**Kick-off: portable remote-controlled fire water monitor**

Fire brigades need a water cannon that a crew can carry in, connect, and then leave, because the worst places to stand are where the water is needed. We will build about 200 a year. It is a premium product: reliability comes before price.

**Water**
- 1800 L/min with 10 bar at the inlets, through a 65 mm waterway rated for 16 bar.
- Two hoses with Storz 65 couplings. It must keep working if one hose is lost.
- A firm jet must remain when the supply falls to half.
- Couplings and nozzles are exchanged on G 2½ threads.

**Aiming**
- Any compass direction, and 35° to 80° of elevation, at 18°/s or faster.
- Straight jet to a fog of at least 90° within 8 s, by radio.
- If power or radio fails, the aim holds and the crew can still aim by hand.

**Standing**
- Design for a jet reaction of 1.5 kN. The unit must not tip at any aim it can reach.
- An anchor strap may hold it against sliding. The strap ends in a ring of 8 mm bar.

**Carrying and stowing**
- At most 35 kg without battery and receiver, for two people.
- Locker space: 1200 mm long, 600 mm wide, 650 mm high.

**Power and control**
- 24 V, about 150 W, from the brigade's battery.
- The battery sits in a receiver, a holder on four M5 screws, 146 by 141 mm apart.
- Controls to IP66. Expect dirty water, mud and knocks.

Processes and suppliers are open.

# The design

**Where the jet pushes**

At 1800 L/min the water moves at 0.030 / 0.00332 = 9 m/s in a 65 mm bore, so the bends are affordable. With some 7.3 bar at the nozzle the jet leaves at 38 m/s and pushes back with 30 kg/s × 38 = 1.15 kN. The 1.5 kN design load covers that.

The first layout question is where this force passes. A plain stack of elbows leaves the jet beside the vertical axis, and at only 50 mm of offset the drive would have to hold 1500 × 0.05 = 75 N m all the time. I would rather spend pipe than motor. The riser bends sideways above the pan swivel, a return bend brings the water forward and down, and the tilt swivel feeds an elbow whose outlet lies in the plane of the pan axis and crosses the tilt axis. The reaction then turns neither joint.

**Keeping it on its feet**

The tilt axis is 112 mm ahead of the pan axis and 210 mm up. At the lower stop, 32°, the reaction's line meets the ground 210 / tan 32° − 112 = 224 mm behind the pan axis. The rear legs' spikes reach only 138 mm. The downward part, 795 N, would act 86 mm outside them, a tipping moment of 68 N m that only the unit's own weight would resist. Stopping at 35° still puts the line at 188 mm. At their spread of 60° the rear legs would have to be over 450 mm long just to reach 224 mm back, against 281 mm now. So a fifth spike stands under the inlet Y-piece at 312 mm. The line now meets the ground at least 42 mm inside the spikes at every pan angle, before the weight helps.

Sliding is different. The side force is 1500 × cos 32° = 1.27 kN, with about 1.05 kN pressing down. No ground gives that friction reliably, so the strap is needed. Its ring drops into a 14 mm fork at the front of the base, behind a sprung 12 mm pin. One strap holds only a jet that lies along it, and pan has no stop. So each rear leg has a 10 mm eye 22 mm past its spike, where a shackle takes the ring of another strap; a fork on the base there would have the leg under its ring. Three taut straps, 120° apart, hold the unit at any pan angle, with at most 1.27 / cos 30° = 1.47 kN of the jet's push in one.

The legs fold, two on each pivot, between the base and a bottom disc. A front leg carries about 0.6 kN at 357 mm. Where the leg leaves the base's plate, 36 mm out from the pivot, that gives 600 × 321 / 533 = 361 MPa in a section 50 by 8 mm, too much for 6061 aluminium. I use 8 mm wear steel of 450 HB, laser cut and bent. Across its two lock holes that makes at most 600 × 335 / 300 = 670 MPa, against a yield point of some 1100. It flexes like a spring, by an estimated 11 mm of the 22 mm under the bolt heads with the jet upright. One plunger per side locks both its legs, open or folded. If one spike took the whole side force, the plunger would see 1.27 × 357 / 23 = 20 kN. It passes from base to disc, so it is held on both sides of the legs. A strap pulling square to a rear leg would load it with 1.47 × 303 / 23 = 19 kN. Some 13 kN of that bears on 12 by 2.5 mm of the 6061 disc, 430 MPa where 276 is the yield point, so the plunger must reach right through the disc.

**Two identical swivels**

At 16 bar the water pushes each swivel apart with 1.6 × π/4 × 73² = 6.7 kN. Two rows of 44 stainless balls on a 90 mm circle carry it, about 92 N per ball. The jet's moment adds some 100 N to the worst. The races are cut directly in the aluminium, which saves two bearing rings and their mass; the balls bed in, and the dents must be worked out before release, as steel races may be needed. Pan and tilt share spigot, housing, worm and wheel.

A spur drive would need a brake and a declutch for hand use. A worm of 4.1° lead locks itself, and a handwheel on its free end gives hand aiming. The price is 14.5 turns for 90°, dragging the motor round as well. The bronze wheel has 58 teeth of module 1.5, which fits a 54 mm centre distance. A 1.8 N m gearmotor at 215 rpm gives 1.8 × 58 × 0.42 = 44 N m at 22°/s.

Tilt needs about 10 kg × 9.81 × 0.32 m × cos 32° = 27 N m for nozzle and water, plus some 3 N m in the balls and the drag of the seals. On level ground, pan needs only the friction. At rated torque the tooth force is 44 / 0.0435 = 1.0 kN, which becomes thrust on the worm, so it runs in angular contact bearings.

The tilt stops are hardened 10 mm dowel pins. A hard pull on the handwheel, 135 N m at the joint, plus 27 N m of nozzle weight puts 162 / 0.0526 = 3.1 kN on them, or 3100 × 8 / 98 = 250 MPa in bending. The pins take that; the fixed one's seat in the cast housing, gripped over 12 mm, sees some 210 MPa, above the 165 at which A356-T6 yields, so it needs a steel bush.

**A nozzle that follows the supply**

With a fixed opening, half the flow leaves a quarter of the pressure, and the jet collapses. Here a spring holds a flat baffle 2 mm off a 48 mm throat and lets it open by another 8 mm. The spring's 1260 N over 1810 mm² balances 7 bar. I estimate 400 L/min before it lifts and 1850 L/min at 7.3 bar fully open. Below 400 L/min the pressure falls as in any fixed nozzle.

A sleeve sliding 22 mm shapes the stream, from straight jet to the throat's 100° cone. A small gearmotor turns a bronze nut on an M10 rod: 150 rpm × 1.5 mm is 3.75 mm/s, so 5.9 s for the stroke. The rod locks itself, but has no handwheel.

**How the pieces are made**

At 200 a year a die-casting tool isn't earned back, and the curved water passages can't be milled. Base, Y-piece, housings, bends and elbow are sand cast in A356, with draft and machining stock. Round pressure parts are turned from 6061 bar, most of them hard anodised; most flat parts are laser cut. Each swivel housing is welded to its bend before its seal land is finished, so the distortion of that weld doesn't reach the seals. Only the rubber bumper needs a permanent mould. Motors, bearings, balls, seals, hose couplings and switches are bought.

**Water and current**

In the Y-piece one hinged clapper shuts whichever inlet loses pressure. The Y-piece seals on the side of its neck, so it can be turned level and locked with a ring.

Battery, receiver, drive box and motors all ride on the turret. Pan can therefore turn endlessly without a slip ring. Three 5 mm leads run to the motors and end in M12 plugs; the nozzle's lead has slack at the tilt joint.

**Assembly and service**

Base, legs and inlet go together first. The welded turret gets its spigots, then the balls through two ports per swivel, then the fixed tilt stop, then worms and motors. It drops onto the base stub, where retaining compound and six set screws hold it. The nozzle is built round its barrel and screwed on last. The pan and tilt motors come off as sealed units after three set screws and a plug, and grease nipples serve the worms.

**Check against the brief**

- 1800 L/min at 10 bar: to be tested. I expect 7.3 bar at the nozzle and allow 1 bar for the pipes.
- 65 mm waterway: met as the nominal bore. The inlet flanges narrow to 58 mm, but each carries half the flow while both hoses run; the base duct, 64 by 56 mm, has nearly the full area.
- 16 bar: to be tested. The cast pipes see only 1.6 × 67 / 9 = 12 MPa; the base duct's flat top sees up to 1.6 × 64² / (2 × 5.5²) = 108 MPa, so its A356 must be ordered as T6, which yields at 165 MPa.
- Two Storz 65 inlets, G 2½ threads: met.
- One hose lost, half supply: to be tested.
- Aim: met, endless pan and 32° to 90°, at 22°/s up to 44 N m.
- Jet to fog: 5.9 s, met; the 100° fog is to be tested, since the bumper's teeth stand in it.
- Without power: each joint has a handwheel; the effort, with the motor dragging, is to be tested. On loss of radio the controller must stop the motors, which isn't shown yet. The worms lock themselves at rest; creep under the jet's vibration is to be tested. The spray pattern can't be changed by hand.
- Tipping at 1.5 kN: met on level ground with the legs open, 42 mm inside the spikes at worst.
- Strap: the 8 mm ring fits the 10 mm behind the pin and, by an 8 mm shackle, the eye of each rear leg. The two shackles and the two further straps aren't among the parts, so they must be packed with the unit. Taut straps to three anchors hold the unit at any pan angle. With a single anchor the crew must lay the strap along the jet and re-lay it after a large swing. Until they do, the unit can slide into someone, so they may leave it only on three. The brief names one strap, so the buyer must still be asked about three.
- Mass: to be weighed. My budget is 26 kg; the parts may come nearer 30, still under 35.
- Carrying by two: met. With the turret's grip alone, the second person would have to lift by the hose couplings. So the Y-piece has the same grip on a lug of its own, pointing back above the gap between the couplings. The turret's motors pass 17 mm above the lug and some 20 mm above the grip, close enough to catch a hand, so the unit is carried with its main switch off. With the radio live that gap stays a hazard and needs a guard.
- Stowed at 32° with legs folded and the sleeve drawn back: about 1105 by 510 by 545 mm, met.
- 24 V, 150 W: two motors at 2.8 A take 134 W and the pattern motor is rated 12 W, so with the controller it sits at the limit and must be measured. At the current limits it briefly reaches about 200 W; the buyer must agree to that, or they must come down.
- Battery and receiver screws: met, four M5 holes 146 by 141 mm apart.
- IP66, dirty water, mud and knocks: to be tested.
- Price: not costed.

design.py (build123d, millimetres) builds the pieces and their assembly, and ends with product, the parts list, where each made piece names the folder of its shop programs. Its other words: bodies: what moves as one, the first standing still; joins: how the copies of a body hold; joints: a tree, each at 0 in the pose drawn; stops: copies that meet at the end of a range; couples: gears, screws, belts and cables; springs: their two ends; cables: drawn only; order: each copy with the way it comes from, and how far; show: about six seconds of the product at work; yearly: how many are made in a year; spec: the ratings, loads, sizes and flows of such a product; drives: what moves each axis; tools: tool points with their payload. Part 1 of 4:

FILE: design.py
"""Portable radio-controlled fire monitor: 65 mm waterway, twin inlets, 1800 L/min."""

from bisect import bisect
from collections import namedtuple
from functools import cache, partial
from itertools import accumulate
from math import asin, atan, copysign, cos, degrees, hypot, pi, radians, sin, sqrt, tan

from build123d import *


# Waterway
BORE, CORED_BORE, PIPE = 65, 67, 76
DRAFT = 1.5
G_MAJOR, G_PITCH = 75.18, 2.309  # G2 1/2 to ISO 228
G_LENGTH, G_RELIEF, G_RECESS = 20, 71.6, 76.5
GASKET, GASKET_SEATED = 3, 2.5
FINE_PITCH, FINE_RELIEF = 1.5, 3  # the relief of each fine thread holds its O-ring
LUG_CUTTER = 16  # spanner lugs end in the cutter's radius
COARSE = {3: 0.5, 4: 0.7, 5: 0.8, 6: 1, 8: 1.25, 10: 1.5, 12: 1.75}
CLEAR = {3: 3.4, 4: 4.5, 5: 5.5, 6: 6.6, 8: 9}
HEADS = {"ISO4762": {3: (5.5, 3), 4: (7, 4), 5: (8.5, 5), 6: (10, 6), 8: (13, 8)}, "ISO7380": {4: (7.6, 2.2), 5: (9.5, 2.75), 6: (10.5, 3.3), 8: (14, 4.4), 10: (17.5, 5.5)}}
SINK = 2.24  # ISO 10642 head, in diameters

# Base
PLATE_D, PLATE_Z, PLATE_TOP = 142, 52, 66
COLUMN_D, FLOOR_Z = 78, 66
INLET_Z, NECK_END = 90, 143
COLLAR_Z = 130
DUCT = [  # x, half width, bottom, top, fullness above and below
    (-5, 37.5, 62, 128, 9, 3), (22, 37.5, 61, 128, 9, 3), (49, 37.5, 58, 129, 8, 2.8),
    (76, 37.5, 55, 133, 5, 2.5), (103, 37, 53, 131, 3, 2.2), (130, 34.5, 55.5, 124.5, 2, 2)]
DUCT_WALL = 5
BADGE_AT, BADGE_D, BADGE_H = (22, 104), 22, 1.5
RIB_HALF, RIB_FILLET, FRONT_BAR, REAR_BAR = 3.5, 8.5, (-65, -52), 55  # the rib and its front bar

# Safety pin, which shuts the anchor strap's ring into the fork at the front of the base
EYE_X, EYE_Z, EYE_R, EYE_HALF, EYE_ROOT = -82, 63, 11, 28, -58
EYE_SLOT, EYE_FLOOR = 14, -66
PIN_D, PIN_PLAY, PIN_BORE, PIN_HEAD, PIN_TIP, PIN_END_T, PIN_STOP_Y, PIN_SLOT = 12, 0.1, 6.8, -34, 13.5, 2, -23.5, 4.2
PIN_TRAVEL = PIN_TIP + EYE_SLOT / 2
PIN_SPRING = dict(wire=0.6, outer=6.4, active_coils=14, free_length=42, fitted_length=PIN_TIP - PIN_END_T - PIN_STOP_Y - 2)
KEEPER_T, KEEPER_H, KEEPER_BACK, KEEPER_OUT, KEEPER_TIP = 3, 20, 9, 16, 27

# Legs and their locks
PIVOT_X, PIVOT_Y, PIVOT_BOSS, PIVOT_TOP = -2, 41, 22, 76
LEG_T, LEG_PLAY, LEG_HALF, LEG_TIP, LEG_CORNER, LEG_BEND_R = 8, 0.2, 25, 11, 5, 25
LEG_ROOT, STOP_CORNER, STOP_PLAY = 34, 3, 0.05  # a leg's root and the tail that stops it on the rib
SPIKE_D, SPIKE_H = 22, 18
TIP_D, TIP_H, TIP_SHANK, TIP_SHANK_L = 8, 5, 5, 3.5
Leg = namedtuple("Leg", "length knee toe root_z open folded eye")  # open and folded are its bearings from +X; a strap's eye lies that far past the spike
LEG_EYE_D = 10  # for the pin of an 8 mm shackle
FRONT = Leg(357, 105, 310, PLATE_Z - LEG_T - LEG_PLAY, 139, 180, 0)
REAR = Leg(281, 76, 238, PLATE_Z - 2 * (LEG_T + LEG_PLAY), 60, 18, 22)  # the far legs mirror the near ones
LEG_SHIM = 1.5  # chosen from none to 2.5 to suit the two plates, which are rolled 7.5 to 8.9 thick
RIB_Z = REAR.root_z - LEG_PLAY - LEG_SHIM
BUSH_D, BUSH_BORE, DISC_D, DISC_T = 16, 10.2, 140, 6
LOCK_ARM, LOCK_BEARING, LOCK_Z, LOCK_LIFT = 23, (FRONT.open + FRONT.folded) / 2, 65, 23
LOCK_D, LOCK_H, LOCK_FLATS, LOCK_FLATS_L = 21, 32, 19, 8
LOCK_THREAD, LOCK_THREAD_L, LOCK_BORE, LOCK_GUIDE, LOCK_CAP = 18, LOCK_Z - PLATE_Z - 0.5, 12.2, 6.2, 3
PLUNGER_D, PLUNGER_TAPER, PLUNGER_STUD, LOCK_HOLE, SPRING_SEAT = 12, 2, 4.5, 12.3, -5
KNOB_D, KNOB_H, RING_D, RING_WIRE = 11, 13, 24, 1.6
LOCK_SPRING = dict(wire=0.9, outer=11.4, active_coils=7, free_length=42, fitted_length=LOCK_H - LOCK_CAP - SPRING_SEAT)

# Inlet
COLLAR_D, COLLAR_L, LOCK_RING_D, LOCK_RING_L, LOCK_RING_GAP = 86, 68, 84, 25, 2
FORK_X, BRANCH, FORK_NECK_D = 272, 32, 85
FORK_NECK = NECK_END + COLLAR_L + LOCK_RING_L + LOCK_RING_GAP - FORK_X
NECK_THREAD_L, NECK_L, NECK_D, NECK_SEAL_AT = 44, 61, 71.5, 26  # the Y-piece's neck seals on its side, at any depth in the collar
FLANGE, FLANGE_T, FLANGE_R, FLANGE_AT, FLANGE_SCREWS = 100, 12, 8, 81, 74
PILOT_L, SEAT_D, INLET_BORE, FLANGE_NECK_D, FLANGE_NECK_L = 8, 66, 58, 71.6, 18
CLAPPER_ARM, CLAPPER_D, CLAPPER_T, CLAPPER_TAB, FACING_T, HINGE_D = 40, 68, 8, 26, 1.5, 5
CHAMBER_R, FORK_WALL = 37, 6
REAR_LUG_X, REAR_LUG_Z, REAR_LUG_FRONT, REAR_LUG_BACK = 65, 53, 18, 43  # the rear grip's lug stands on a pad above the clapper's hinge
HEEL_X, HEEL_D = 40, 23  # the boss of the rear spike, 88 mm behind where the lowest jet's line meets the ground
HINGE_X = CLAPPER_ARM / sin(radians(BRANCH))
HINGE_AT = HINGE_X * cos(radians(BRANCH))
SEAT_L = FLANGE_AT - HINGE_AT - CLAPPER_T / 2 - FACING_T
STORZ_D, STORZ_L, STORZ_LUGS = 118, 36, 81  # Storz 65

# Swivels, measured from the mouth of the spigot's collar
SPIGOT_COLLAR_D, SPIGOT_COLLAR_L, STUB_D, STUB_L = 94, 36, 75.9, 22
STUB_SCREW_Z, STUB_SCREWS, STUB_FLAT = 9, 6, 2
JOURNAL_D, JOURNAL_PLAY, SEAL_D, SPIGOT_L = 89.6, 0.8, 73, 128
BALL_D, BALLS, RACE_D, RACES = 6.35, 44, 90, (57, 71)
RACE_R, RACE_SHIFT = 3.3, 0.07  # each flank is an arc about a centre of its own, so that thrust meets it at 56 degrees
DUST_Z, SEAL_Z, STUB_SEAL_Z = 43, 121, 17
GREASE_SEAL_Z, WEEP_Z, WEEP_D = 107.5, 114, 3  # what seeps past the water's seal leaves by a groove and a hole, ahead of the gear room's own seal
PORT_Z, PORT_SEAT_D, PORT_SEAT = 27.5, 16, 0.8  # spot face of a G1/8 port to ISO 1179
HOUSING_D, HOUSING_MOUTH, HOUSING_SHOULDER, HOUSING_L = 104, 36.5, 129, 141
BELL_D, SOCKET_D, SOCKET_L = 90, 74, 6
PLUG_BOSS_R, PLUG_BOSS_HALF = 62, 12  # carries the ball ports and the fixed stop
STOP_D, STOP_LEAD, STOP_R, STOP_Z = 10, 2, 53.5, (STUB_L + SPIGOT_COLLAR_L) / 2  # the tilt stops are dowel pins to ISO 8734, m6
STOP_PIN_L, STOP_PIN_IN, FIXED_STOP_L, FIXED_STOP_IN, STOP_PRESS = 22, 12, 26, 14.5, 0.02
PAN_SPIGOT_TURN = 45

# Worm drives
MODULE, TEETH, WORM_PITCH_D, BACKLASH, PRESSURE_ANGLE = 1.5, 58, 21, 0.1, 14.5  # at this angle two or three teeth always share the load
WHEEL_Z, WHEEL_W, WHEEL_BORE, WHEEL_KEY = 88, 14, 74, (5, 3, 12)
CENTRES = (MODULE * TEETH + WORM_PITCH_D) / 2
LEAD = pi * MODULE
LEAD_ANGLE = degrees(atan(MODULE / WORM_PITCH_D))
WORM_TIP, WORM_ROOT = WORM_PITCH_D / 2 + MODULE, WORM_PITCH_D / 2 - 1.25 * MODULE
WHEEL_HOLLOW = 9  # over this width the wheel's flanks wrap the worm
WORM_L, WORM_NECK_D, WORM_BORE = 30, 16, 25
BOSS_W, BOSS_H, BOSS_END, PAD_X, END_SCREWS, END_R = 44, 50, 50, 79, (26, 40), 7
SHAFT_D, END_D, BEARING_D, BEARING_W, BEARING_AT = 12, 10, 28, 8, 39  # 7001, angular contact for the worm's thrust
BEARING_SHIM = (20, BEARING_D, 0.5)  # DIN 988: the gap is measured, 0.3 to 0.95, and packed until the worm has 0.05 of end play at most
BEARING_SEAT = BOSS_END - BEARING_AT + 1  # deeper than the bearing, so that only cover and shim place its outer ring
SHOULDER_AT, END_L, KEY, KEY_PLAY = 63, 23, (3, 3, 16), 0.04
LIP_SEAL, SHAFT_HOLE, LANTERN_ROOM, HUB_BORE = (SHAFT_D, 22, 5), 13, 22, 19
SCREW_SEAL = (5.7, 10, 1)  # under the screws that pass through a sealed wall
COVER_T, LANTERN_T, LANTERN_D, LANTERN_L = 10, 6, 36, 50
HUB_D, HUB_L, HUB_IN, HUB_FLAT = 28, 38, 20, 1
MOTOR_SEAL, LANTERN_DRAINS, HUB_DRAIN = (END_D, 22, 6), (270, 0), 255  # one of the lantern's drains points down on the pan drive, the other on the tilt drive
COUPLING_D, COUPLING_L, COUPLING_AT = 18, 60, 66
MOTOR_AT, MOTOR_PLATE_T, MOTOR_SCREWS, GLAND_R = 118, 18, 40, 27
MOTOR_D, MOTOR_L, MOTOR_PILOT, MOTOR_SHAFT_L = 52, 180, 25, 31
CAN_D, CAN_L, CAN_THREAD, CAN_THREAD_L, RIM_T, CAP_T, CAP_WALL = 76, 231, 72, 15, 3, 10, 3
HANDWHEEL_D, HANDWHEEL_L, LOBES, NOTCH_R, NOTCH_DEPTH, LOBE_HOLE = 86, 37, 8, 8, 3.5, (5, 37)
EXTENSION_L, EXTENSION_D = 136, 12  # its handwheel's rim clears the pan motor by 25 mm

# Upper body
TILT_X, TILT_Z, WORM_DIP = -112, 210, 5
ELEVATION, LOWEST, HIGHEST = 38, 32, 90
ELBOW_R, ELBOW_L, ELBOW_CONE_D, ELBOW_END_D, ELBOW_RING_L = 45, 108, 81, 87, 6
RISER_R, TOP_Z = 50, 329
RISER_Z = COLLAR_Z + HOUSING_L
LOOP_Y, LOOP_STRAIGHT = ELBOW_R + HOUSING_L, 6  # the return bend
LOOP_R = hypot(TILT_X, TOP_Z - TILT_Z) / 2
GRIP_Y, GRIP_Z, GRIP_D, GRIP_END_D, GRIP_L = 93, 357, 36, 40, 132  # the rising straightener passes it 25 mm off
BAR_D, BAR_BORE, BAR_FLOOR = 22, 16, 8
LUG_X, LUG_T, LUG_W, LUG_R, LUG_SCREWS = -65, 20, 34, 8, 18

# Bracket and drive box
FOOT_T, FOOT_Z, FOOT_END, FOOT_Y, FOOT_TOP, FOOT_WINDOW = 6, 182, 296, (-56, 28), 250, (165, 262, -24, 10)
FOOT_SCREW_Y, FOOT_SCREW_Z = (-30, 15), 14
FRAME_X, FRAME_Y, FRAME_W, FRAME_H, FRAME_T = 214, -55, 162, 249, 15
FRAME_WEB, FRAME_RIM, FRAME_CORNER, POST_H = 3, 6, 5, 23  # the plate is pocketed from behind
OPENING_D, OPENING_Z, GATE_W, GATE_H, POST_X = 94, 178, 80, 58, 60
RECEIVER_HOLES, RECEIVER_Z = (146, 141), 162
BOX_X, BOX_Z, BOX_W, BOX_H, BOX_D, BOX_WALL, BOX_FLOOR, BOX_R = 129, 352, 106, 92, 52, 5, 4, 9
LID_T, LID_SCREWS, ROOM_R = 4, (BOX_W - 9, BOX_H - 9), 13
LID_GASKET, RIM_GROOVE, RIM_LAND = (2.3, 3), (2.5, 2), 1.2  # width and height of the sponge gasket and of its groove
BOX_SCREWS = [(14, -24), (14, 24), (32, 22)]
SOCKETS = [(-29, -17), (-29, 21)]
GLAND_ROW, GLAND_Z = (-30, -10, 10, 30), 25
STOP_BUTTON, MAIN_SWITCH = (-14, 9), (20, -8)
BOARD_W, BOARD_H, BOARD_T, BOARD_R, BOARD_Z, BOARD_SCREWS, LEDGE = 84, 80, 1.6, 7, 18, (68, 72), 9
MOTOR_PLUG_U, MOTOR_PLUGS, SUPPLY_PLUG_U, SWITCH_PLUG_V, STOP_PLUG_V = 22, (24.5, 8, -8.5), -30, -5.5, 6
PLUG_Z, PLUG_DEPTH, PEG_DEPTH, PLUG_PITCH = BOARD_Z + BOARD_T + 3.5, 8.92, 4.6, 3  # Molex Micro-Fit 3.0, from its mouth
BATTERY_PLUG_V = SOCKETS[0][1] - PLUG_PITCH / 2  # it has three poles, the first one empty, so that it fits no other header
BRIDGE_U, SINK_W, SINK_GAP, GAP_PAD = 2.5, 11, 1, (10, 46, 1.2)  # the rib that takes the bridges' heat into the box
PLUG_AT, PLUG_BEND, PLUG_REACH, PLUG_L = 10, 31, 25, 50  # M12 plugs to IEC 61076-2-101, from the panel
CABLE_D, CLIP_REACH, CLIP_R, CLIP_T = 5, 12, 4.2, 1.6

# Nozzle, measured along the jet from the elbow's shoulder
TUBE_D, TUBE_NUT_D, TUBE_NUT_L, TUBE_L, LUG_H = 82, 88, 48, 112, 5
VANE_AT, VANE_L, VANE_T, VANE_W = G_LENGTH + GASKET_SEATED + 0.5, 80, 1.5, 67
INLET_RING_D, INLET_RING_L = 90, 51
CLAMP_L, CLAMP_GAP, CLAMP_THREAD, CLAMP_NOTCH = 10, 1, 82, (6, 2)  # the ring that clamps the shroud; its thread and notches
SHROUD_AT = TUBE_L + INLET_RING_L
SHROUD_D, SHROUD_L, SHROUD_LIP, SHROUD_FLAT = 108, 107, 5, 52
BARREL_AT = SHROUD_AT + SHROUD_LIP
BARREL_D, BARREL_BORE, BARREL_L, BARREL_THREAD, BARREL_THREAD_L = 86, 78.4, 195, 80, 19
LEDGE_BORE, LEDGE_L = 68, 6  # the inlet ring clamps the cartridge's fins on this ledge
THROAT_AT = BARREL_AT + BARREL_L
THROAT_D, THROAT_L, THROAT_BORE, THROAT_LIP, THROAT_LAND, THROAT_ANGLE = 102, 28, 48, 16, 1.5, 50
TROUGH_D, TROUGH_DEPTH, THROAT_PINS = 70, 3, 60
CARTRIDGE_AT = BARREL_AT + BARREL_THREAD_L
CARTRIDGE_D, CARTRIDGE_L, FIN_D, FIN_L, NOSE_THREAD, NOSE_THREAD_L, NOSE_L, NOSE_KEY = 46, 147, 74, 26, 42, 14, 32, 10
PISTON_D, PISTON_L, PISTON_HEX, PISTON_HEX_L, PISTON_AT, BAFFLE_GAP, BAFFLE_LIFT = 40, 6, 19, 12, CARTRIDGE_AT + 28, 2, 8
STEM_D, STEM_FLATS, STEM_THREAD, STEM_THREAD_L, BAFFLE_D, BAFFLE_L = 13, 11, 10, 38, 64, 14
SPRING_ROOM, STEM_GUIDE, NOSE_ROOM = 37.5, 13.2, 35
BAFFLE_AT = THROAT_AT + THROAT_LIP + BAFFLE_GAP
STOP_TUBE_D, STOP_TUBE_L = 16, BAFFLE_AT - CARTRIDGE_AT - CARTRIDGE_L
# The baffle rests on its stop with a gap, which passes 260 L/min at 3 bar and 400 at 6.9. There it lifts, and passes 1850 L/min at 7.3 bar when fully open
BAFFLE_SPRING = dict(wire=6, outer=36, active_coils=10, free_length=123, fitted_length=93)  # 1260 to 1600 N
SLEEVE_AT, STROKE, SLEEVE_PLAY = BARREL_AT + 3, 22, 0.14  # stroke and play
SLEEVE_L = THROAT_AT + THROAT_L - SLEEVE_AT
SKIRT_D, SKIRT_L, BAND_D, FLARE_D, FLARE_AT, BUMPER_AT, BUMPER_SEAT = 94, 101, 115, 128, 140, 157, 110
SLEEVE_SEALS, SLEEVE_CHAMBER, CHAMBER_D, SLEEVE_GLAND, BEAD = (106, 198), 132, 108, 2.6, (168, 174, 1)
GUIDE_AT, GUIDE_ANGLES, GUIDE_SCREW, GUIDE_SEAT, PAD_D, PAD_TOP = 204, (-45, -135), 8, 0.6, 58, 63.5
BUMPER_D, BUMPER_L, SCALLOPS, FOG_TEETH = 162, 74, 10, 30

# Pattern actuator, measured from the rear of its case
CASE_AT, CASE_L, CASE_W, CASE_H, CASE_CHAMFER = 152, 88, 62, 40, 3
CASE_X = SHROUD_FLAT + CASE_H / 2
CASE_SCREWS, CASE_SCREW_Y, CASE_COVER_SCREWS = (180, 213), 3, (31, 52)
DOWEL_X, DOWEL_D, DOWEL_L, DOWEL_IN = 15, 3, 10, 6  # two dowels line up the nut's bearings
CASE_GASKET, CASE_SEATED, REAR_COVER_T, FRONT_COVER_T = 0.5, 0.4, 5, 12
SPUR_TEETH, SPUR_MODULE, SPUR_ANGLE, SPUR_W, SPUR_AT = 26, 1, 20, 8, 78.5
SPUR_Y = SPUR_TEETH * SPUR_MODULE / 2
ROD_Y, SMALL_MOTOR_Y, LEAD_ROOM = SPUR_Y, -SPUR_Y, 7
GEAR_ROOM, BULKHEAD, SMALL_MOTOR_D, SMALL_MOTOR_L, SMALL_MOTOR_SCREWS = 77, 71, 28, 64, 22
NUT_AT, NUT_THREAD_L, NUT_D, NUT_BEARING_D, NUT_BEARING_W = 53, 16, 15, 24, 5  # 6802
NUT_ROOM_D, NUT_FLOAT = 20, 0.4  # the case's shoulder bears on the outer ring alone, and the cover's screws clamp the gasket, never the bearings
ROD_D, ROD_AT, ROD_THREAD_L, POST_AT, POST_D, POST_L, POST_SEAT = 10, 29, 42, 291, 16, 29, 55.5
ROD_EYE = POST_AT - CASE_AT - ROD_AT
ROD_L = ROD_EYE + POST_D / 2 + 3
POST_ANGLE = degrees(atan(ROD_Y / CASE_X))


# Sketches and features that several pieces share

def C(size):
    return chamfer, size


def R(size):
    return fillet, size


def outline(*corners, on=Plane.XZ):
    """A closed polygon; a corner's third entry, C() or R(), breaks it. On XZ it is a half section (r, z)."""
    with BuildSketch(on) as sketch:
        with BuildLine():
            Polyline([corner[:2] for corner in corners], close=True)
        make_face()
        for u, v, (finish, size) in (corner for corner in corners if len(corner) == 3):
            finish(sketch.vertices().sort_by_distance((u, v, 0))[0], size)
    return sketch.sketch


def ring(bore, outside, z0, z1):
    return outline((bore / 2, z0), (outside / 2, z0), (outside / 2, z1), (bore / 2, z1))


def groove(d, floor, z, width):
    """Corners of a groove from diameter d to its floor, centred on z; a negative width runs downward."""
    return [(d / 2, z - width / 2), (floor / 2, z - width / 2), (floor / 2, z + width / 2), (d / 2, z + width / 2)]


def pipe_male(z, way, length=G_LENGTH):
    """Corners of a male G2 1/2 end, from its shoulder at z to its tip."""
    return [(G_RELIEF / 2, z), (G_RELIEF / 2, z + way * 4), (G_MAJOR / 2, z + way * 5.8), (G_MAJOR / 2, z + way * length, C(1.6))]


def pipe_female(z, way):
    """Corners of a female G2 1/2 end, from its mouth at z to the floor of the gasket's recess."""
    floor = z + way * (G_LENGTH + GASKET_SEATED)
    return [(G_MAJOR / 2, z, C(0.5)), (G_MAJOR / 2, floor - way * 5), (G_RECESS / 2, floor - way * 5), (G_RECESS / 2, floor)]


def fine_male(d, z, length, way):
    relief = d / 2 - 1.6
    return [(relief, z), (relief, z + way * FINE_RELIEF), (d / 2, z + way * FINE_RELIEF), (d / 2, z + way * length, C(1))]


def fine_female(d, z, length, way):
    land, end = z + way * (FINE_RELIEF + 0.5), z + way * length
    return [(d / 2 + 0.05, z, C(0.5)), (d / 2 + 0.05, land - way * 0.5), (d / 2, land), (d / 2, end), (d / 2 + 0.2, end), (d / 2 + 0.2, end + way * 3.5)]


def thread(male, d, pitch, start, end, axis=(0, 0, 1), centre=(0, 0, 0)):
    return {"male": male, "d": d, "pitch": pitch, "from": tuple(Vector(centre) + Vector(axis) * start), "to": tuple(Vector(centre) + Vector(axis) * end)}


def pipe_thread(male, z, way, length=G_LENGTH, **place):
    start, end = (4, length) if male else (0, G_LENGTH + GASKET_SEATED - 5)
    return thread(male, G_MAJOR, G_PITCH, z + way * start, z + way * end, **place)


def fine_thread(male, d, z, length, way):
    return thread(male, d, FINE_PITCH, z + way * (FINE_RELIEF + (0 if male else 0.5)), z + way * length)


Bore = namedtuple("Bore", "at along d depth tap pitch tap_depth sink flat ream", defaults=(0, 0, 0, 0, False, False))
UP, DOWN = (0, 0, 1), (0, 0, -1)


def tapped(at, along, size, length, pitch=None, through=False):
    pitch = pitch or COARSE[size]
    return Bore(at, along, round(size - pitch + 0.01, 1), length if through else length + 1.6 * pitch, size, pitch, length)


def clearance(at, along, size, depth, sunk=False):
    return Bore(at, along, CLEAR[size], depth, sink=SINK * size if sunk else 0)


def polar(r, angle, z=0):
    return r * cos(radians(angle)), r * sin(radians(angle)), z


def radial(r, angle, z):
    """Mouth and direction of a hole that points at the Z axis."""
    return polar(r, angle, z), polar(-1, angle)


def on_plane(plane, holes):
    return [hole._replace(at=tuple(plane.from_local_coords(hole.at)), along=tuple(plane.from_local_coords(hole.along) - plane.origin)) for hole in holes]


def grid(w, h):
    return [(u * w / 2, v * h / 2) for u in (-1, 1) for v in (-1, 1)]


def drill(holes):
    for hole in holes:
        mouth = Plane(hole.at, z_dir=hole.along)
        add(Solid.make_cylinder(hole.d / 2, hole.depth + 1, mouth.offset(-1)), mode=Mode.SUBTRACT)
        if hole.tap:
            add(Solid.make_cylinder(hole.tap / 2, hole.tap_depth + 1, mouth.offset(-1)), mode=Mode.SUBTRACT)
        if hole.sink:
            add(Solid.make_cone(hole.sink / 2 + 1, hole.d / 2, (hole.sink - hole.d) / 2 + 1, mouth.offset(-1)), mode=Mode.SUBTRACT)


def screw_flats(flats, axis=UP):
    """Flat-bottomed notches across a round, `d` wide, in which set screws stand."""
    for flat in flats:
        mouth = Plane(flat.at, x_dir=axis, z_dir=flat.along)
        add(Solid.make_box(flat.d, 30, flat.depth + 1, mouth.shift_origin(mouth.from_local_coords((-flat.d / 2, -15))).offset(-1)), mode=Mode.SUBTRACT)


def beside_flats(across, z):
    """What two flats take off a round, from z upward."""
    with BuildPart(mode=Mode.PRIVATE) as waste, Locations([(side * (across + 5) / 2, 0, z) for side in (-1, 1)]):
        Box(5, 2 * across, 2 * across, align=(Align.CENTER, Align.CENTER, Align.MIN))
    return waste.part


Lugs = namedtuple("Lugs", "d height count first width z0 z1")


def lug_gaps(lugs):
    """Radius, start angle and sweep of the cutter's path between each two spanner lugs."""
    r, step = (lugs.d + LUG_CUTTER) / 2, 360 / lugs.count
    margin = degrees(asin((lugs.width + LUG_CUTTER) / 2 / r))
    return [(r, lugs.first + k * step + margin, step - 2 * margin) for k in range(lugs.count)]


def between_lugs(lugs):
    with BuildSketch(Plane.XY.offset(lugs.z0)) as sketch:
        for r, start, span in lug_gaps(lugs):
            with BuildLine(mode=Mode.PRIVATE) as path:
                CenterArc((0, 0), r, start, span)
            SlotArc(path.edge(), LUG_CUTTER)
            for angle in (start, start + span) * (lugs.height > LUG_CUTTER / 2):
                with PolarLocations(r, 1, angle):
                    Rectangle(lugs.height, LUG_CUTTER, align=(Align.MIN, Align.CENTER))
    return sketch.sketch


def keyseat(x, z, key):
    """A closed keyseat along Z whose floor lies at x."""
    with BuildSketch(Plane.YZ.offset(x)) as sketch, Locations((0, z)):
        SlotOverall(key[2], key[0], rotation=90)
    return sketch.sketch


def keyway(width, reach):
    return outline((0, -width / 2), (reach, -width / 2), (reach, width / 2), (0, width / 2), on=Plane.XY)


def half_gap(module, teeth, angle, backlash, r):
    """Half the angle between two involute flanks at radius r."""
    pitch, alpha = module * teeth / 2, radians(angle)
    roll = sqrt(max((r / pitch / cos(alpha)) ** 2 - 1, 0))
    return degrees((pi * module + 2 * backlash) / 4 / pitch + roll - atan(roll) - tan(alpha) + alpha)


def gear_face(module, teeth, angle, backlash):
    """Involute teeth with a gap centred on +X."""
    pitch, half = module * teeth / 2, partial(half_gap, module, teeth, angle, backlash)
    root, radii = pitch - 1.25 * module, (pitch - 1.25 * module, pitch - 0.1 * module, pitch + module)
    with BuildSketch() as sketch:
        with BuildLine():
            for k in range(teeth):
                rise = [polar(r, 360 * k / teeth + half(r)) for r in radii]
                fall = [polar(r, 360 * (k + 1) / teeth - half(r)) for r in radii[::-1]]
                ThreePointArc(*rise)
                Line(rise[-1], fall[0])
                ThreePointArc(*fall)
                Line(fall[-1], polar(root, 360 * (k + 1) / teeth + half(root)))
        make_face()
    return sketch.face()


def bent_pipe(d, start, heading, *runs):
    """A round bar along straights (a length) and bends (radius, angle) in the XY plane."""
    with BuildPart() as pipe:
        with BuildLine() as path:
            at, way = Vector(start), Vector(heading)
            for run in runs:
                edge = JernArc(at, way, *run) if isinstance(run, tuple) else Line(at, at + way * run)
                at, way = edge @ 1, edge % 1
        with BuildSketch(Plane(start, x_dir=UP, z_dir=heading)):
            Circle(d / 2)
        sweep(path=path.wire())
    return pipe.part


def along_x(z=0):
    """The plane of a half section (r, x) about an axis along X."""
    return Plane((0, 0, z), x_dir=(0, 1, 0), z_dir=(0, 0, -1))


# Base and legs

def duct_section(x, half, z0, z1, above, below, wall):
    """A rounded-square outline across X that leans in from y = 0 by the draft."""
    mid, height, edges = (z0 + z1) / 2, (z1 - z0) / 2 - wall, []
    for side in (1, -1):
        fine = []
        for k in range(201):
            c, s = cos(k * pi / 200), sin(k * pi / 200) * (0 < k < 200)
            power = 2 / (above if c > 0 else below)
            y = (half - wall) * s**power
            fine.append(Vector(x, side * y, mid + (height - y * tan(radians(DRAFT))) * copysign(abs(c) ** power, c)))
        run = [0, *accumulate((b - a).length for a, b in zip(fine, fine[1:]))]
        spots = [(bisect(run, s := run[-1] * k / 12) - 1, s) for k in range(1, 12)]
        points = [fine[0], *(fine[i] + (fine[i + 1] - fine[i]) * ((s - run[i]) / (run[i + 1] - run[i])) for i, s in spots), fine[-1]]
        ways = [Vector(0, way * side, -tan(radians(DRAFT))).normalized() * (run[-1] / 12) for way in (1, -1)]
        edges.append(Edge.make_spline(points, ways, parameters=list(range(13)), scale=False))
    return Face(Wire(edges))


def stub_flats(turn, z):
    return [Bore(*radial(STUB_D / 2, turn + a, z + STUB_SCREW_Z), 6.2, STUB_FLAT) for a in STUB_ANGLES]


INLET_AXIS = Axis((0, 0, INLET_Z), (1, 0, 0))
STUB_TOP = COLLAR_Z + STUB_L
PIVOTS = [(PIVOT_X, side * PIVOT_Y) for side in (-1, 1)]
LOCKS = [(x + LOCK_ARM * cos(radians(LOCK_BEARING)), y + copysign(LOCK_ARM * sin(radians(LOCK_BEARING)), y)) for x, y in PIVOTS]
STUB_ANGLES = [360 * k / STUB_SCREWS for k in range(STUB_SCREWS)]
BASE_PIVOT_HOLES = [tapped((x, y, PLATE_Z), UP, 10, 18.2) for x, y in PIVOTS]
BASE_LOCK_SEATS = [Bore((x, y, PIVOT_TOP), DOWN, LOCK_D + 1, PIVOT_TOP - LOCK_Z, flat=True) for x, y in LOCKS]
BASE_LOCK_HOLES = [tapped((x, y, PLATE_Z), UP, LOCK_THREAD, PLATE_TOP - PLATE_Z + 1, FINE_PITCH, through=True) for x, y in LOCKS]
BASE_PIN_HOLE = Bore((EYE_X, -EYE_HALF, EYE_Z), (0, 1, 0), PIN_D, 2 * EYE_HALF + 1, sink=PIN_D + 1, ream=True)
BASE_STOP_HOLE = tapped((EYE_X, PIN_STOP_Y, PLATE_Z), UP, 4, EYE_Z - PLATE_Z - 4, through=True)
BASE_FLATS = stub_flats(PAN_SPIGOT_TURN, COLLAR_Z)
BASE_THREAD = pipe_thread(True, NECK_END, 1, axis=(1, 0, 0), centre=(0, 0, INLET_Z))


def rib_plan():
    """The tails of the open legs bear on the rib, and the edges of the folded ones on its two bars."""
    front, folded = PIVOT_Y - LEG_HALF - STOP_PLAY, radians(REAR.folded)
    rear = PIVOT_Y + STOP_CORNER + ((REAR_BAR + STOP_CORNER - PIVOT_X) * sin(folded) - LEG_HALF - STOP_CORNER - STOP_PLAY) / cos(folded)
    half = [(FRONT_BAR[0], front, R(STOP_CORNER)), (FRONT_BAR[1], front, R(STOP_CORNER)), (FRONT_BAR[1], RIB_HALF, R(RIB_FILLET)), (REAR_BAR, RIB_HALF, R(RIB_FILLET)),
            (REAR_BAR, rear, R(STOP_CORNER)), (PLATE_D / 2, rear)]
    with BuildSketch(Plane.XY.offset(RIB_Z)) as sketch:
        add(outline(*half, *[(x, -y, *rest) for x, y, *rest in half[::-1]], on=Plane.XY))
        Circle(DISC_D / 2, mode=Mode.INTERSECT)
    return sketch.sketch


def strap_fork():
    nose, sole, top = EYE_X - EYE_R, PLATE_Z - 3, EYE_Z + EYE_R
    with BuildPart() as fork:
        extrude(outline((nose, sole, R(8)), (EYE_ROOT, sole), (EYE_ROOT, top, R(5)), (nose, top, R(EYE_R))), EYE_HALF, both=True, taper=DRAFT)
    return fork.part


@cache
def base_body():
    """The base's outside as cast: plate, strap fork, pivot bosses, column, duct and neck."""
    fall = PLATE_D * tan(radians(DRAFT))
    with BuildPart() as body:
        extrude(outline((-PLATE_D, PLATE_Z), (PLATE_D, PLATE_Z), (PLATE_D, PLATE_TOP + 1.5 - fall), (0, PLATE_TOP + 1.5),
                        (-PLATE_D, PLATE_TOP + 1.5 - fall), on=Plane.YZ), PLATE_D, both=True)
        revolve(outline((0, PLATE_Z), (PLATE_D / 2, PLATE_Z), (PLATE_D / 2, PLATE_TOP - 3), (PLATE_D / 2 - 5, PLATE_TOP + 2), (0, PLATE_TOP + 2)), mode=Mode.INTERSECT)
        revolve(outline((0, PLATE_Z + 5), (COLUMN_D / 2, PLATE_Z + 5), (COLUMN_D / 2, COLLAR_Z - 1), (STUB_D / 2, COLLAR_Z - 1), (STUB_D / 2, STUB_TOP, C(1)), (0, STUB_TOP)))
        fillet(body.edges(Select.NEW), 4)
        add(strap_fork())
        split(bisect_by=Plane.XY.offset(PLATE_Z))
        with Locations([(x, y, PLATE_Z + 5) for x, y in PIVOTS]):
            add(pivot_boss())
        loft([duct_section(*row, 0) for row in DUCT])
        with BuildSketch(Plane.XZ), Locations(BADGE_AT):
            Circle(BADGE_D / 2 + 1)
        extrude(amount=DUCT[0][1] + BADGE_H, both=True, taper=DRAFT)
        revolve(outline((0, 106), (PIPE / 2 - 4, 106), (PIPE / 2, 116, R(20)), (PIPE / 2, NECK_END), *pipe_male(NECK_END, 1), (0, NECK_END + G_LENGTH), on=along_x(INLET_Z)), INLET_AXIS)
    return body.part


def pivot_boss():
    height = PIVOT_TOP - PLATE_Z - 5
    with BuildPart() as boss:
        revolve(outline((0, 0), (PIVOT_BOSS / 2, 0), (PIVOT_BOSS / 2, height - 4, R(4)), (0, height)))
    return boss.part


@cache
def base_room(past=1):
    """The waterway through the base, running past both mouths."""
    with BuildPart() as room:
        revolve(outline((0, FLOOR_Z), (BORE / 2, FLOOR_Z, R(14)), (BORE / 2, STUB_TOP + past), (0, STUB_TOP + past)))
        loft([duct_section(x, half - 0.5 * (x < 0), max(z0, FLOOR_Z - DUCT_WALL - x / 7), *rest, DUCT_WALL + 0.5) for x, half, z0, *rest in DUCT])
        revolve(outline((0, 104), (BORE / 2 - 4, 104), (BORE / 2, 116), (BORE / 2, NECK_END + G_LENGTH + past), (0, NECK_END + G_LENGTH + past), on=along_x(INLET_Z)), INLET_AXIS)
    return room.part


def make_base():
    with BuildPart() as base:
        add(base_body())
        extrude(rib_plan(), PLATE_Z - RIB_Z)
        add(base_room(), mode=Mode.SUBTRACT)
        with Locations((EYE_FLOOR, 0, EYE_Z)):
            Box(4 * EYE_R, EYE_SLOT, 4 * EYE_R, align=(Align.MAX, Align.CENTER, Align.CENTER), mode=Mode.SUBTRACT)
        drill([*BASE_PIVOT_HOLES, *BASE_LOCK_SEATS, *BASE_LOCK_HOLES, BASE_PIN_HOLE, BASE_STOP_HOLE])
        screw_flats(BASE_FLATS)
    return base.part


def leg_slope(leg):
    return degrees(atan((leg.root_z - SPIKE_H) / (leg.toe - leg.knee)))


def leg_plan(leg):
    """Seen from above, the pivot at the origin. The tail's point meets the base's rib when the leg is open."""
    tail, end = (PIVOT_Y - RIB_HALF - STOP_CORNER - STOP_PLAY) / sin(radians(leg.open)), leg.length + leg.eye + LEG_TIP
    flank = degrees(asin((LEG_ROOT - STOP_CORNER) / tail)) + 90
    with BuildSketch() as plan:
        Circle(LEG_ROOT)
        add(outline((0, -LEG_HALF), (REAR.knee, -LEG_HALF), (end, -LEG_TIP, R(LEG_CORNER)), (end, LEG_TIP, R(LEG_CORNER)), (REAR.knee, LEG_HALF), (0, LEG_HALF), on=Plane.XY))
        fillet([v for v in plan.vertices() if 0 < v.X < LEG_ROOT], 20)
        Polygon(*[(Vector(x, 0) + polar(r, side * flank)) for x, r, side in ((0, LEG_ROOT, 1), (-tail, STOP_CORNER, 1), (-tail, STOP_CORNER, -1), (0, LEG_ROOT, -1))], align=None)
        with Locations((-tail, 0)):
            Circle(STOP_CORNER)
    return plan.sketch


def leg_holes(leg):
    """Pivot, lock holes for the open and the folded leg on either side of the base, the spike's screw, and a rear leg's strap eye."""
    top, locks = leg.root_z + LEG_T, sorted({side * (LOCK_BEARING - bearing) for bearing in (leg.open, leg.folded) for side in (-1, 1)})
    return [Bore((0, 0, top), DOWN, BUSH_D + 0.1, LEG_T), *(Bore(polar(LOCK_ARM, a, top), DOWN, LOCK_HOLE, LEG_T) for a in locks),
            clearance((leg.length, 0, SPIKE_H + LEG_T), DOWN, 6, LEG_T, sunk=True),
            *[Bore((leg.length + leg.eye, 0, SPIKE_H + LEG_T), DOWN, LEG_EYE_D, LEG_T)] * (leg.eye > 0)]


def leg_shape(leg):
    # A leg is a spring. It is drawn unloaded; under an upright jet the base sinks 11 of the 22 mm below its bolts
    shift, end = LEG_T * tan(radians(leg_slope(leg)) / 2), leg.length + leg.eye + 2 * LEG_TIP
    with BuildPart() as part:
        extrude(outline((-2 * LEG_ROOT, leg.root_z), (leg.knee, leg.root_z, R(LEG_BEND_R)), (leg.toe, SPIKE_H, R(LEG_BEND_R + LEG_T)), (end, SPIKE_H), (end, SPIKE_H + LEG_T),
                        (leg.toe + shift, SPIKE_H + LEG_T, R(LEG_BEND_R)), (leg.knee + shift, leg.root_z + LEG_T, R(LEG_BEND_R + LEG_T)), (-2 * LEG_ROOT, leg.root_z + LEG_T)), LEG_ROOT + 1, both=True)
        extrude(leg_plan(leg), PLATE_Z + 1, dir=UP, mode=Mode.INTERSECT)
        drill(leg_holes(leg))
    return part.part


def make_front_leg():
    return leg_shape(FRONT)


def make_rear_leg():
    return leg_shape(REAR)


SPIKE_HOLE = tapped((0, 0, SPIKE_H), DOWN, 6, 8.5)


def make_spike():
    with BuildPart() as spike:
        revolve(outline((TIP_SHANK / 2, TIP_H), (TIP_D / 2, TIP_H), (SPIKE_D / 2, SPIKE_H - 3), (SPIKE_D / 2, SPIKE_H, C(0.5)), (TIP_SHANK / 2, SPIKE_H)))
        drill([SPIKE_HOLE])
    return spike.part


def make_pivot_bush():
    height = PLATE_Z - RIB_Z
    with BuildPart() as bush:
        revolve(outline((BUSH_BORE / 2, 0), (BUSH_D / 2, 0, C(0.5)), (BUSH_D / 2, height, C(0.5)), (BUSH_BORE / 2, height)))
    return bush.part


DISC_HOLES = [Bore((x, y, DISC_T), DOWN, d, DISC_T) for places, d in ((PIVOTS, BUSH_BORE), (LOCKS, LOCK_HOLE)) for x, y in places]


def make_bottom_disc():
    # It carries the plungers' tips, so that the legs load them in double shear
    with BuildPart() as disc:
        with BuildSketch():
            Circle(DISC_D / 2)
        extrude(amount=DISC_T)
        drill(DISC_HOLES)
    return disc.part


SHIM_HOLES = [Bore((*PIVOTS[1], LEG_SHIM), DOWN, BUSH_D + 0.3, LEG_SHIM), Bore((*LOCKS[1], LEG_SHIM), DOWN, LOCK_HOLE + 0.3, LEG_SHIM)]


def make_leg_shim():
    # It lies on the bottom disc against the rib, under the roots of a pair of legs, and leaves them 0.3 to 0.8 of play under the tight bolt
    front, rear, rib = PIVOT_X - LEG_ROOT, PIVOT_X + LEG_ROOT, RIB_HALF + 0.3
    with BuildPart() as shim:
        with BuildSketch():
            add(outline((front, rib, R(5)), (rear, rib, R(5)), (rear, DISC_D), (front, DISC_D), on=Plane.XY))
            Circle(DISC_D / 2, mode=Mode.INTERSECT)
        extrude(amount=LEG_SHIM)
        drill(SHIM_HOLES)
    return shim.part


LOCK_BODY_THREAD = thread(True, LOCK_THREAD, FINE_PITCH, -2.5, -LOCK_THREAD_L)


def make_lock_body():
    # It runs right through the base's plate, and guides the plunger down to the legs
    relief = LOCK_THREAD / 2 - 1
    with BuildPart() as body:
        revolve(outline((LOCK_BORE / 2, -LOCK_THREAD_L), (LOCK_THREAD / 2, -LOCK_THREAD_L, C(0.9)), (LOCK_THREAD / 2, -2.5), (relief, -2.5), (relief, 0), (LOCK_D / 2, 0),
                        (LOCK_D / 2, LOCK_H, C(1)), (LOCK_GUIDE / 2, LOCK_H), (LOCK_GUIDE / 2, LOCK_H - LOCK_CAP), (LOCK_BORE / 2, LOCK_H - LOCK_CAP)))
        add(beside_flats(LOCK_FLATS, LOCK_H - LOCK_FLATS_L), mode=Mode.SUBTRACT)
    return body.part


PLUNGER_THREAD = thread(True, 6, COARSE[6], LOCK_H, LOCK_H + PLUNGER_STUD)
PLUNGER_TIP, PLUNGER_SHOULDER = RIB_Z + LEG_SHIM - DISC_T - LOCK_Z, LOCK_H - LOCK_CAP - LOCK_LIFT


def make_lock_plunger():
    # Its taper draws in a leg that stands up to 4 degrees off
    r, top = PLUNGER_D / 2, LOCK_H + PLUNGER_STUD
    with BuildPart() as plunger:
        revolve(outline((0, PLUNGER_TIP), (r - 1.5, PLUNGER_TIP), (r, PLUNGER_TIP + PLUNGER_TAPER), (r, SPRING_SEAT), (4.2, SPRING_SEAT), (4.2, PLUNGER_SHOULDER),
                        (3, PLUNGER_SHOULDER), (3, top, C(0.5)), (0, top)))
    return plunger.part


KNOB_HOLES = [tapped((0, 0, 0), UP, 6, PLUNGER_STUD + 1.5), Bore((KNOB_D / 2, 0, KNOB_H - 2.8), (-1, 0, 0), 3.4, KNOB_D)]


def make_lock_knob():
    with BuildPart() as knob:
        revolve(outline((0, 0), (KNOB_D / 2, 0, C(0.5)), (KNOB_D / 2, KNOB_H, C(1)), (0, KNOB_H)))
        drill(KNOB_HOLES)
    return knob.part


def coil(wire, outer, fitted_length, **_):
    with BuildPart() as spring:
        revolve(ring(outer - 2 * wire, outer, 0, fitted_length))
    return spring.part


def make_lock_spring():
    return coil(**LOCK_SPRING)


PIN_L = PIN_TIP - PIN_HEAD
PIN_HOLE = tapped((0, 0, 0), UP, 8, 9)._replace(depth=PIN_L - PIN_END_T, flat=True)
PIN_SLOT_AT = PIN_STOP_Y - PIN_HEAD + PIN_TRAVEL / 2


def make_safety_pin():
    # Its spring lies in its bore, against a set screw that stands in the slot
    r = (PIN_D - PIN_PLAY) / 2
    with BuildPart() as pin:
        revolve(outline((0, 0), (r, 0, C(0.3)), (r, PIN_L, C(1)), (0, PIN_L)))
        drill([PIN_HOLE])
        extrude(keyseat(0, PIN_SLOT_AT, (PIN_SLOT, 0, PIN_TRAVEL + PIN_SLOT)), r, mode=Mode.SUBTRACT)
    return pin.part


def make_pin_spring():
    return coil(**PIN_SPRING)


KEEPER_HOLE = clearance((0, 0, 0), (0, -1, 0), 8, KEEPER_T)


def make_strap_keeper():
    # The tab by which a finger draws the safety pin
    t = KEEPER_T
    with BuildPart() as keeper:
        extrude(outline((KEEPER_BACK, 0), (-KEEPER_OUT, 0, R(2 * t)), (-KEEPER_OUT, -KEEPER_TIP), (t - KEEPER_OUT, -KEEPER_TIP), (t - KEEPER_OUT, -t, R(t)), (KEEPER_BACK, -t), on=Plane.XY),
                KEEPER_H / 2, both=True)
        drill([KEEPER_HOLE])
    return keeper.part


# Inlet

def flat_ring(bore, outside, thickness):
    with BuildPart() as part:
        with BuildSketch():
            Circle(outside / 2)
            Circle(bore / 2, mode=Mode.SUBTRACT)
        extrude(amount=thickness)
    return part.part


COLLAR_LUGS = Lugs(COLLAR_D, 4, 3, 60, 7, 30, 56)
COLLAR_THREADS = [pipe_thread(False, 0, 1), pipe_thread(False, COLLAR_L, -1)]


def make_inlet_collar():
    r, lugs, land, relief = COLLAR_D / 2, COLLAR_LUGS, NECK_D / 2 + 0.1, pipe_female(COLLAR_L, -1)
    floor, seat = COLLAR_L + LOCK_RING_L + LOCK_RING_GAP - NECK_L - 3, G_LENGTH + GASKET_SEATED
    with BuildPart() as collar:
        revolve(outline((r, 0, C(2)), (r, lugs.z0), (r + lugs.height, lugs.z0, C(1.5)), (r + lugs.height, lugs.z1, C(1.5)), (r, lugs.z1), (r, COLLAR_L, C(1.5)), *relief,
                        (land, relief[-1][1], C(0.3)), *groove(2 * land, NECK_D + 4.9, COLLAR_L - NECK_SEAL_AT, -4), (land, floor), (BORE / 2, floor), (BORE / 2, seat), *pipe_female(0, 1)[::-1]))
        extrude(between_lugs(lugs), lugs.z1 - lugs.z0, dir=UP, mode=Mode.SUBTRACT)
    return collar.part


LOCK_RING_LUGS = Lugs(LOCK_RING_D, 7, 2, -20, 10, 3, LOCK_RING_L)
LOCK_RING_THREAD = thread(False, G_MAJOR, G_PITCH, 0, LOCK_RING_L)


def make_inlet_lock_ring():
    # The Y-piece is screwed home, backed off until it lies level, and locked there by this ring
    r, lugs = LOCK_RING_D / 2, LOCK_RING_LUGS
    with BuildPart() as part:
        revolve(outline((G_MAJOR / 2, 0, C(0.5)), (r, 0, C(1.5)), (r, lugs.z0), (r + lugs.height, lugs.z0, C(1.5)), (r + lugs.height, LOCK_RING_L, C(1.5)), (G_MAJOR / 2, LOCK_RING_L, C(0.5))))
        extrude(between_lugs(lugs), lugs.z1 - lugs.z0, dir=UP, mode=Mode.SUBTRACT)
    return part.part


BRANCHES = [Plane(polar(FLANGE_AT, side * BRANCH), x_dir=UP, z_dir=polar(1, side * BRANCH)) for side in (-1, 1)]
HINGE_AXIS, HINGE_BOSS_Z = Axis((HINGE_X, 0, 0), UP), 31
FORK_FLANGE_HOLES = [tapped((u, v, 0), DOWN, 8, FLANGE_T + 1, through=True) for u, v in grid(FLANGE_SCREWS, FLANGE_SCREWS)]

FORK_HINGE_HOLES = [Bore((HINGE_X, 0, -HINGE_BOSS_Z), UP, HINGE_D, HINGE_BOSS_Z + 24, ream=True), tapped((HINGE_X, 0, -HINGE_BOSS_Z), UP, 8, 10)._replace(flat=True)]
FORK_THREAD = pipe_thread(True, FORK_NECK, -1, NECK_THREAD_L, axis=(1, 0, 0))
FORK_TIP, HEEL_Z = FORK_NECK - NECK_L, SPIKE_H - INLET_Z
FORK_END = [*pipe_male(FORK_NECK, -1)[:-1], (G_MAJOR / 2, FORK_NECK - NECK_THREAD_L + 1.8), (NECK_D / 2, FORK_NECK - NECK_THREAD_L), (NECK_D / 2, FORK_TIP + 2.5), (NECK_D / 2 - 0.9, FORK_TIP)]
FORK_SEAT = Bore((0, 0, 0), DOWN, PIPE, PILOT_L + 0.5, sink=PIPE + 2)
FORK_HEEL_HOLE = tapped((HEEL_X, 0, HEEL_Z), UP, 6, 15)
FORK_LUG_HOLES = [tapped((REAR_LUG_X + side * LUG_SCREWS / 2, 0, REAR_LUG_Z), DOWN, 6, 11.5) for side in (-1, 1)]


def fork_chamber(r, hinge_height=0):
    """What a disc of radius r sweeps about the clapper's hinge, filled to that height at the hinge."""
    seat = Plane((HINGE_X, 0, 0), x_dir=polar(1, 90 + BRANCH), z_dir=polar(1, BRANCH))
    with BuildPart() as chamber:
        with BuildSketch(seat):
            with Locations((CLAPPER_ARM, 0)):
                Circle(r)
            if hinge_height:
                Rectangle(CLAPPER_ARM, 2 * hinge_height, align=(Align.MIN, Align.CENTER))
                split(bisect_by=Plane.YZ)
        revolve(axis=HINGE_AXIS, revolution_arc=180 - 2 * BRANCH)
    return chamber.part


def fork_flange(stock=0):
    """One square flange as cast, about its face, with X along the pull."""
    half, lean = FLANGE / 2, FLANGE / 2 * tan(radians(DRAFT))
    with BuildPart() as flange:
        extrude(outline((0, -half - lean / 2), (half, -half + lean / 2, R(FLANGE_R)), (half, half - lean / 2, R(FLANGE_R)), (0, half + lean / 2),
                        (-half, half - lean / 2, R(FLANGE_R)), (-half, -half + lean / 2, R(FLANGE_R)), on=Plane.XY), 2 * FLANGE_T, both=True)
        back, reach = 0.5 - FLANGE_T, half + 1
        face = [(reach, stock), (0, stock + lean), (-reach, stock)] if stock else [(reach, 0), (-reach, 0)]
        extrude(outline((-reach, back), (0, back - lean), (reach, back), *face), FLANGE, both=True, mode=Mode.INTERSECT)
    return flange.part


def fork_heel(stock=0):
    top, foot = -CHAMBER_R - 1, HEEL_Z - stock
    with BuildPart() as heel:
        revolve(outline((0, foot), (HEEL_D / 2, foot), (HEEL_D / 2 + 2, top), (0, top)))
    return Pos(HEEL_X, 0, 0) * heel.part


def fork_pad():
    """The seat of the rear grip's lug, which stands just above the flanges."""
    with BuildPart() as pad:
        with BuildSketch(Plane.XY.offset(20)), Locations((REAR_LUG_X, 0)):
            RectangleRounded(38, 32, 7)
        extrude(amount=REAR_LUG_Z - 20, taper=DRAFT)
    return pad.part


@cache
def fork_body():
    outer = CHAMBER_R + FORK_WALL
    with BuildPart() as body:
        add(fork_chamber(outer, HINGE_BOSS_Z))
        revolve(outline((0, FORK_TIP), *FORK_END[::-1], (FORK_NECK_D / 2, FORK_NECK, C(1)), (FORK_NECK_D / 2, -14, R(60)), (37, 24), (0, 24), on=along_x()), Axis.X)
        fillet(body.edges(Select.NEW), 12)
        for branch in BRANCHES:
            with Locations(branch):
                add(fork_flange())
                with Locations((0, 0, HINGE_AT - FLANGE_AT - 3)):
                    Cylinder(outer - 1.5, 12, align=(Align.CENTER, Align.CENTER, Align.MIN))
        with Locations((HINGE_X + 1, 0, 0)):
            Cylinder(11, 2 * HINGE_BOSS_Z - 2)
        add(fork_heel())
        add(fork_pad())
    return body.part


@cache
def fork_room(past=1):
    with BuildPart() as room:
        add(fork_chamber(CHAMBER_R))
        with Locations((HINGE_X, 0, 0)):
            Cylinder(7.5, CLAPPER_TAB + 2)
        revolve(outline((0, FORK_TIP - past), (BORE / 2, FORK_TIP - past), (BORE / 2, 24), (0, 24), on=along_x()), Axis.X)
        for branch in BRANCHES:
            with Locations(branch.offset(HINGE_AT - FLANGE_AT - 2)):
                Cylinder(CHAMBER_R - 0.5, FLANGE_AT - HINGE_AT + 2 + past, align=(Align.CENTER, Align.CENTER, Align.MIN))
    return room.part


def make_y_piece():
    with BuildPart() as fork:
        add(fork_body())
        add(fork_room(), mode=Mode.SUBTRACT)
        for branch in BRANCHES:
            drill(on_plane(branch, [FORK_SEAT, *FORK_FLANGE_HOLES]))
        drill([*FORK_HINGE_HOLES, FORK_HEEL_HOLE, *FORK_LUG_HOLES])
    return fork.part


CLAPPER_HOLE = Bore((0, CLAPPER_TAB / 2, 0), (0, -1, 0), HINGE_D + 0.2, CLAPPER_TAB)


def make_clapper():
    with BuildPart() as clapper:
        with BuildSketch():
            with Locations((CLAPPER_ARM, 0)):
                Circle(CLAPPER_D / 2)
            with Locations((-4, 0)):
                Rectangle(CLAPPER_ARM, CLAPPER_TAB, align=(Align.MIN, Align.CENTER))
        extrude(amount=CLAPPER_T / 2, both=True)
        drill([CLAPPER_HOLE])
    return clapper.part


def make_clapper_facing():
    return flat_ring(INLET_BORE - 8, SEAT_D, FACING_T)


FLANGE_HOLES = [clearance((u, v, FLANGE_T), DOWN, 8, FLANGE_T, sunk=True) for u, v in grid(FLANGE_SCREWS, FLANGE_SCREWS)]
FLANGE_END = FLANGE_T + FLANGE_NECK_L + G_LENGTH - 4
FLANGE_THREAD = pipe_thread(True, FLANGE_END - G_LENGTH, 1)
FLANGE_SEAL_Z = -PILOT_L / 2 + 0.3


def make_inlet_flange():
    pilot, corner = STUB_D / 2, FLANGE / sqrt(2) - 2
    with BuildPart() as flange:
        revolve(outline((INLET_BORE / 2, -SEAT_L), (SEAT_D / 2, -SEAT_L, C(0.5)), (SEAT_D / 2, -PILOT_L), (pilot, -PILOT_L, C(0.8)), *groove(STUB_D, 71.2, FLANGE_SEAL_Z, 4), (pilot, 0),
                        (corner, 0), (corner, FLANGE_T), (FLANGE_NECK_D / 2, FLANGE_T, R(1.5)), *pipe_male(FLANGE_END - G_LENGTH, 1)[1:], (INLET_BORE / 2, FLANGE_END)))
        with BuildSketch():
            RectangleRounded(FLANGE, FLANGE, FLANGE_R)
        extrude(amount=FLANGE_END + 1, both=True, mode=Mode.INTERSECT)
        drill(FLANGE_HOLES)
    return flange.part


# Swivels: pan and tilt share these pieces

# Two hardened pins in the tilt collar meet a third in the housing's mouth. Each is pressed to the flat floor of a blind hole, bored H7; in the pan swivel the holes stay empty
STOP_GAP = degrees(asin(STOP_D / STOP_R))
FIXED_STOP_ANGLE = 180 - ELEVATION - WORM_DIP
STOP_ANGLES = (FIXED_STOP_ANGLE + ELEVATION - LOWEST + STOP_GAP, FIXED_STOP_ANGLE + ELEVATION - HIGHEST - STOP_GAP)
STOP_HOLES = [Bore(*radial(SPIGOT_COLLAR_D / 2, a, STOP_Z), STOP_D - STOP_PRESS, STOP_PIN_IN, sink=STOP_D + 1, flat=True, ream=True) for a in STOP_ANGLES]
FIXED_STOP_HOLE = Bore((-STOP_R, 0, HOUSING_MOUTH), UP, STOP_D - STOP_PRESS, FIXED_STOP_IN, sink=STOP_D + 1, flat=True, ream=True)
DRAIN_D, DRAIN_PITCH = 9.73, 0.907  # G1/8
DRAIN_SEAT = Bore(*radial(SPIGOT_COLLAR_D / 2, 180, PORT_Z), PORT_SEAT_D, PORT_SEAT, flat=True)
SPIGOT_HOLES = [*(tapped(*radial(SPIGOT_COLLAR_D / 2, a, STUB_SCREW_Z), 6, 10, through=True) for a in STUB_ANGLES),
                tapped(*radial(SPIGOT_COLLAR_D / 2, 180, PORT_Z), DRAIN_D, 15.5, DRAIN_PITCH, through=True)]
WHEEL_KEY_X = WHEEL_BORE / 2 - 1.8


def races(side):
    """Both pointed-arch grooves of the spigot (side 1) or of the housing (side -1)."""
    with BuildSketch(Plane.XZ) as sketch:
        for shift, mode in ((RACE_SHIFT, Mode.ADD), (-RACE_SHIFT, Mode.INTERSECT)):
            with BuildSketch(mode=Mode.PRIVATE) as flanks, Locations([(RACE_D / 2 + side * RACE_SHIFT, z + shift) for z in RACES]):
                Circle(RACE_R)
            add(flanks.sketch, mode=mode)
    return sketch.sketch


def make_spigot():
    collar, journal, seat, land = SPIGOT_COLLAR_D / 2, JOURNAL_D / 2, WHEEL_BORE / 2 + 0.045, SEAL_D / 2 - 0.12
    shoulder, top = WHEEL_Z - WHEEL_W / 2, WHEEL_Z + WHEEL_W / 2
    with BuildPart() as spigot:
        revolve(outline((PIPE / 2, 0, C(1)), (collar, 0, C(1.5)), (collar, SPIGOT_COLLAR_L, C(0.5)), (journal, SPIGOT_COLLAR_L), *groove(JOURNAL_D, 86.4, DUST_Z, 3.4),
                        (journal, shoulder, C(1)), (seat, shoulder), (seat, top), (land, top + 1.5), (land, SPIGOT_L, C(1)), (BORE / 2, SPIGOT_L), (BORE / 2, STUB_L),
                        (PIPE / 2, STUB_L), *groove(PIPE, 80.8, STUB_SEAL_Z, -4)))
        revolve(races(1), mode=Mode.SUBTRACT)
        extrude(keyseat(WHEEL_KEY_X, WHEEL_Z, WHEEL_KEY), 5, mode=Mode.SUBTRACT)
        drill([DRAIN_SEAT, *SPIGOT_HOLES, *STOP_HOLES])
    return spigot.part


WHEEL_KEYWAY = WHEEL_KEY_X + WHEEL_KEY[1] + 0.2


def worm_flank(z, y, side):
    """Radius and angle of the point on the wheel, z off its middle, that touches the worm's flank at y from the worm's axis."""
    pitch, slope, r, high = MODULE * TEETH / 2, tan(radians(PRESSURE_ANGLE)), hypot(y, z), WORM_PITCH_D / 2 - y
    place = MODULE / 2 * atan(z / y) + side * (LEAD / 4 + BACKLASH / 2 - (r - WORM_PITCH_D / 2) * slope)
    touch = -high / (MODULE / 2 * z / r**2 + side * slope * y / r)
    return hypot(pitch + high, touch), degrees(atan(touch / (pitch + high)) - (touch - place) / pitch)


def wheel_gap(z):
    """The tooth gap on +X, z off the wheel's middle, where the worm leaves it narrower."""
    root, flanks = MODULE * (TEETH / 2 - 1.25), [[worm_flank(z, WORM_PITCH_D / 2 + k * MODULE, side) for k in (1, 0.5, 0, -0.5, -1)] for side in (-1, 1)]
    with BuildSketch(Plane.XY.offset(z)) as gap:
        with BuildLine():
            left, right = ([polar(*spot) for spot in flank] for flank in flanks)
            Polyline(left[0], *(polar(root, flank[0][1]) for flank in flanks), right[0])
            Spline(*right)
            Line(right[-1], left[-1])
            Spline(*left[::-1])
        make_face()
    return gap.sketch
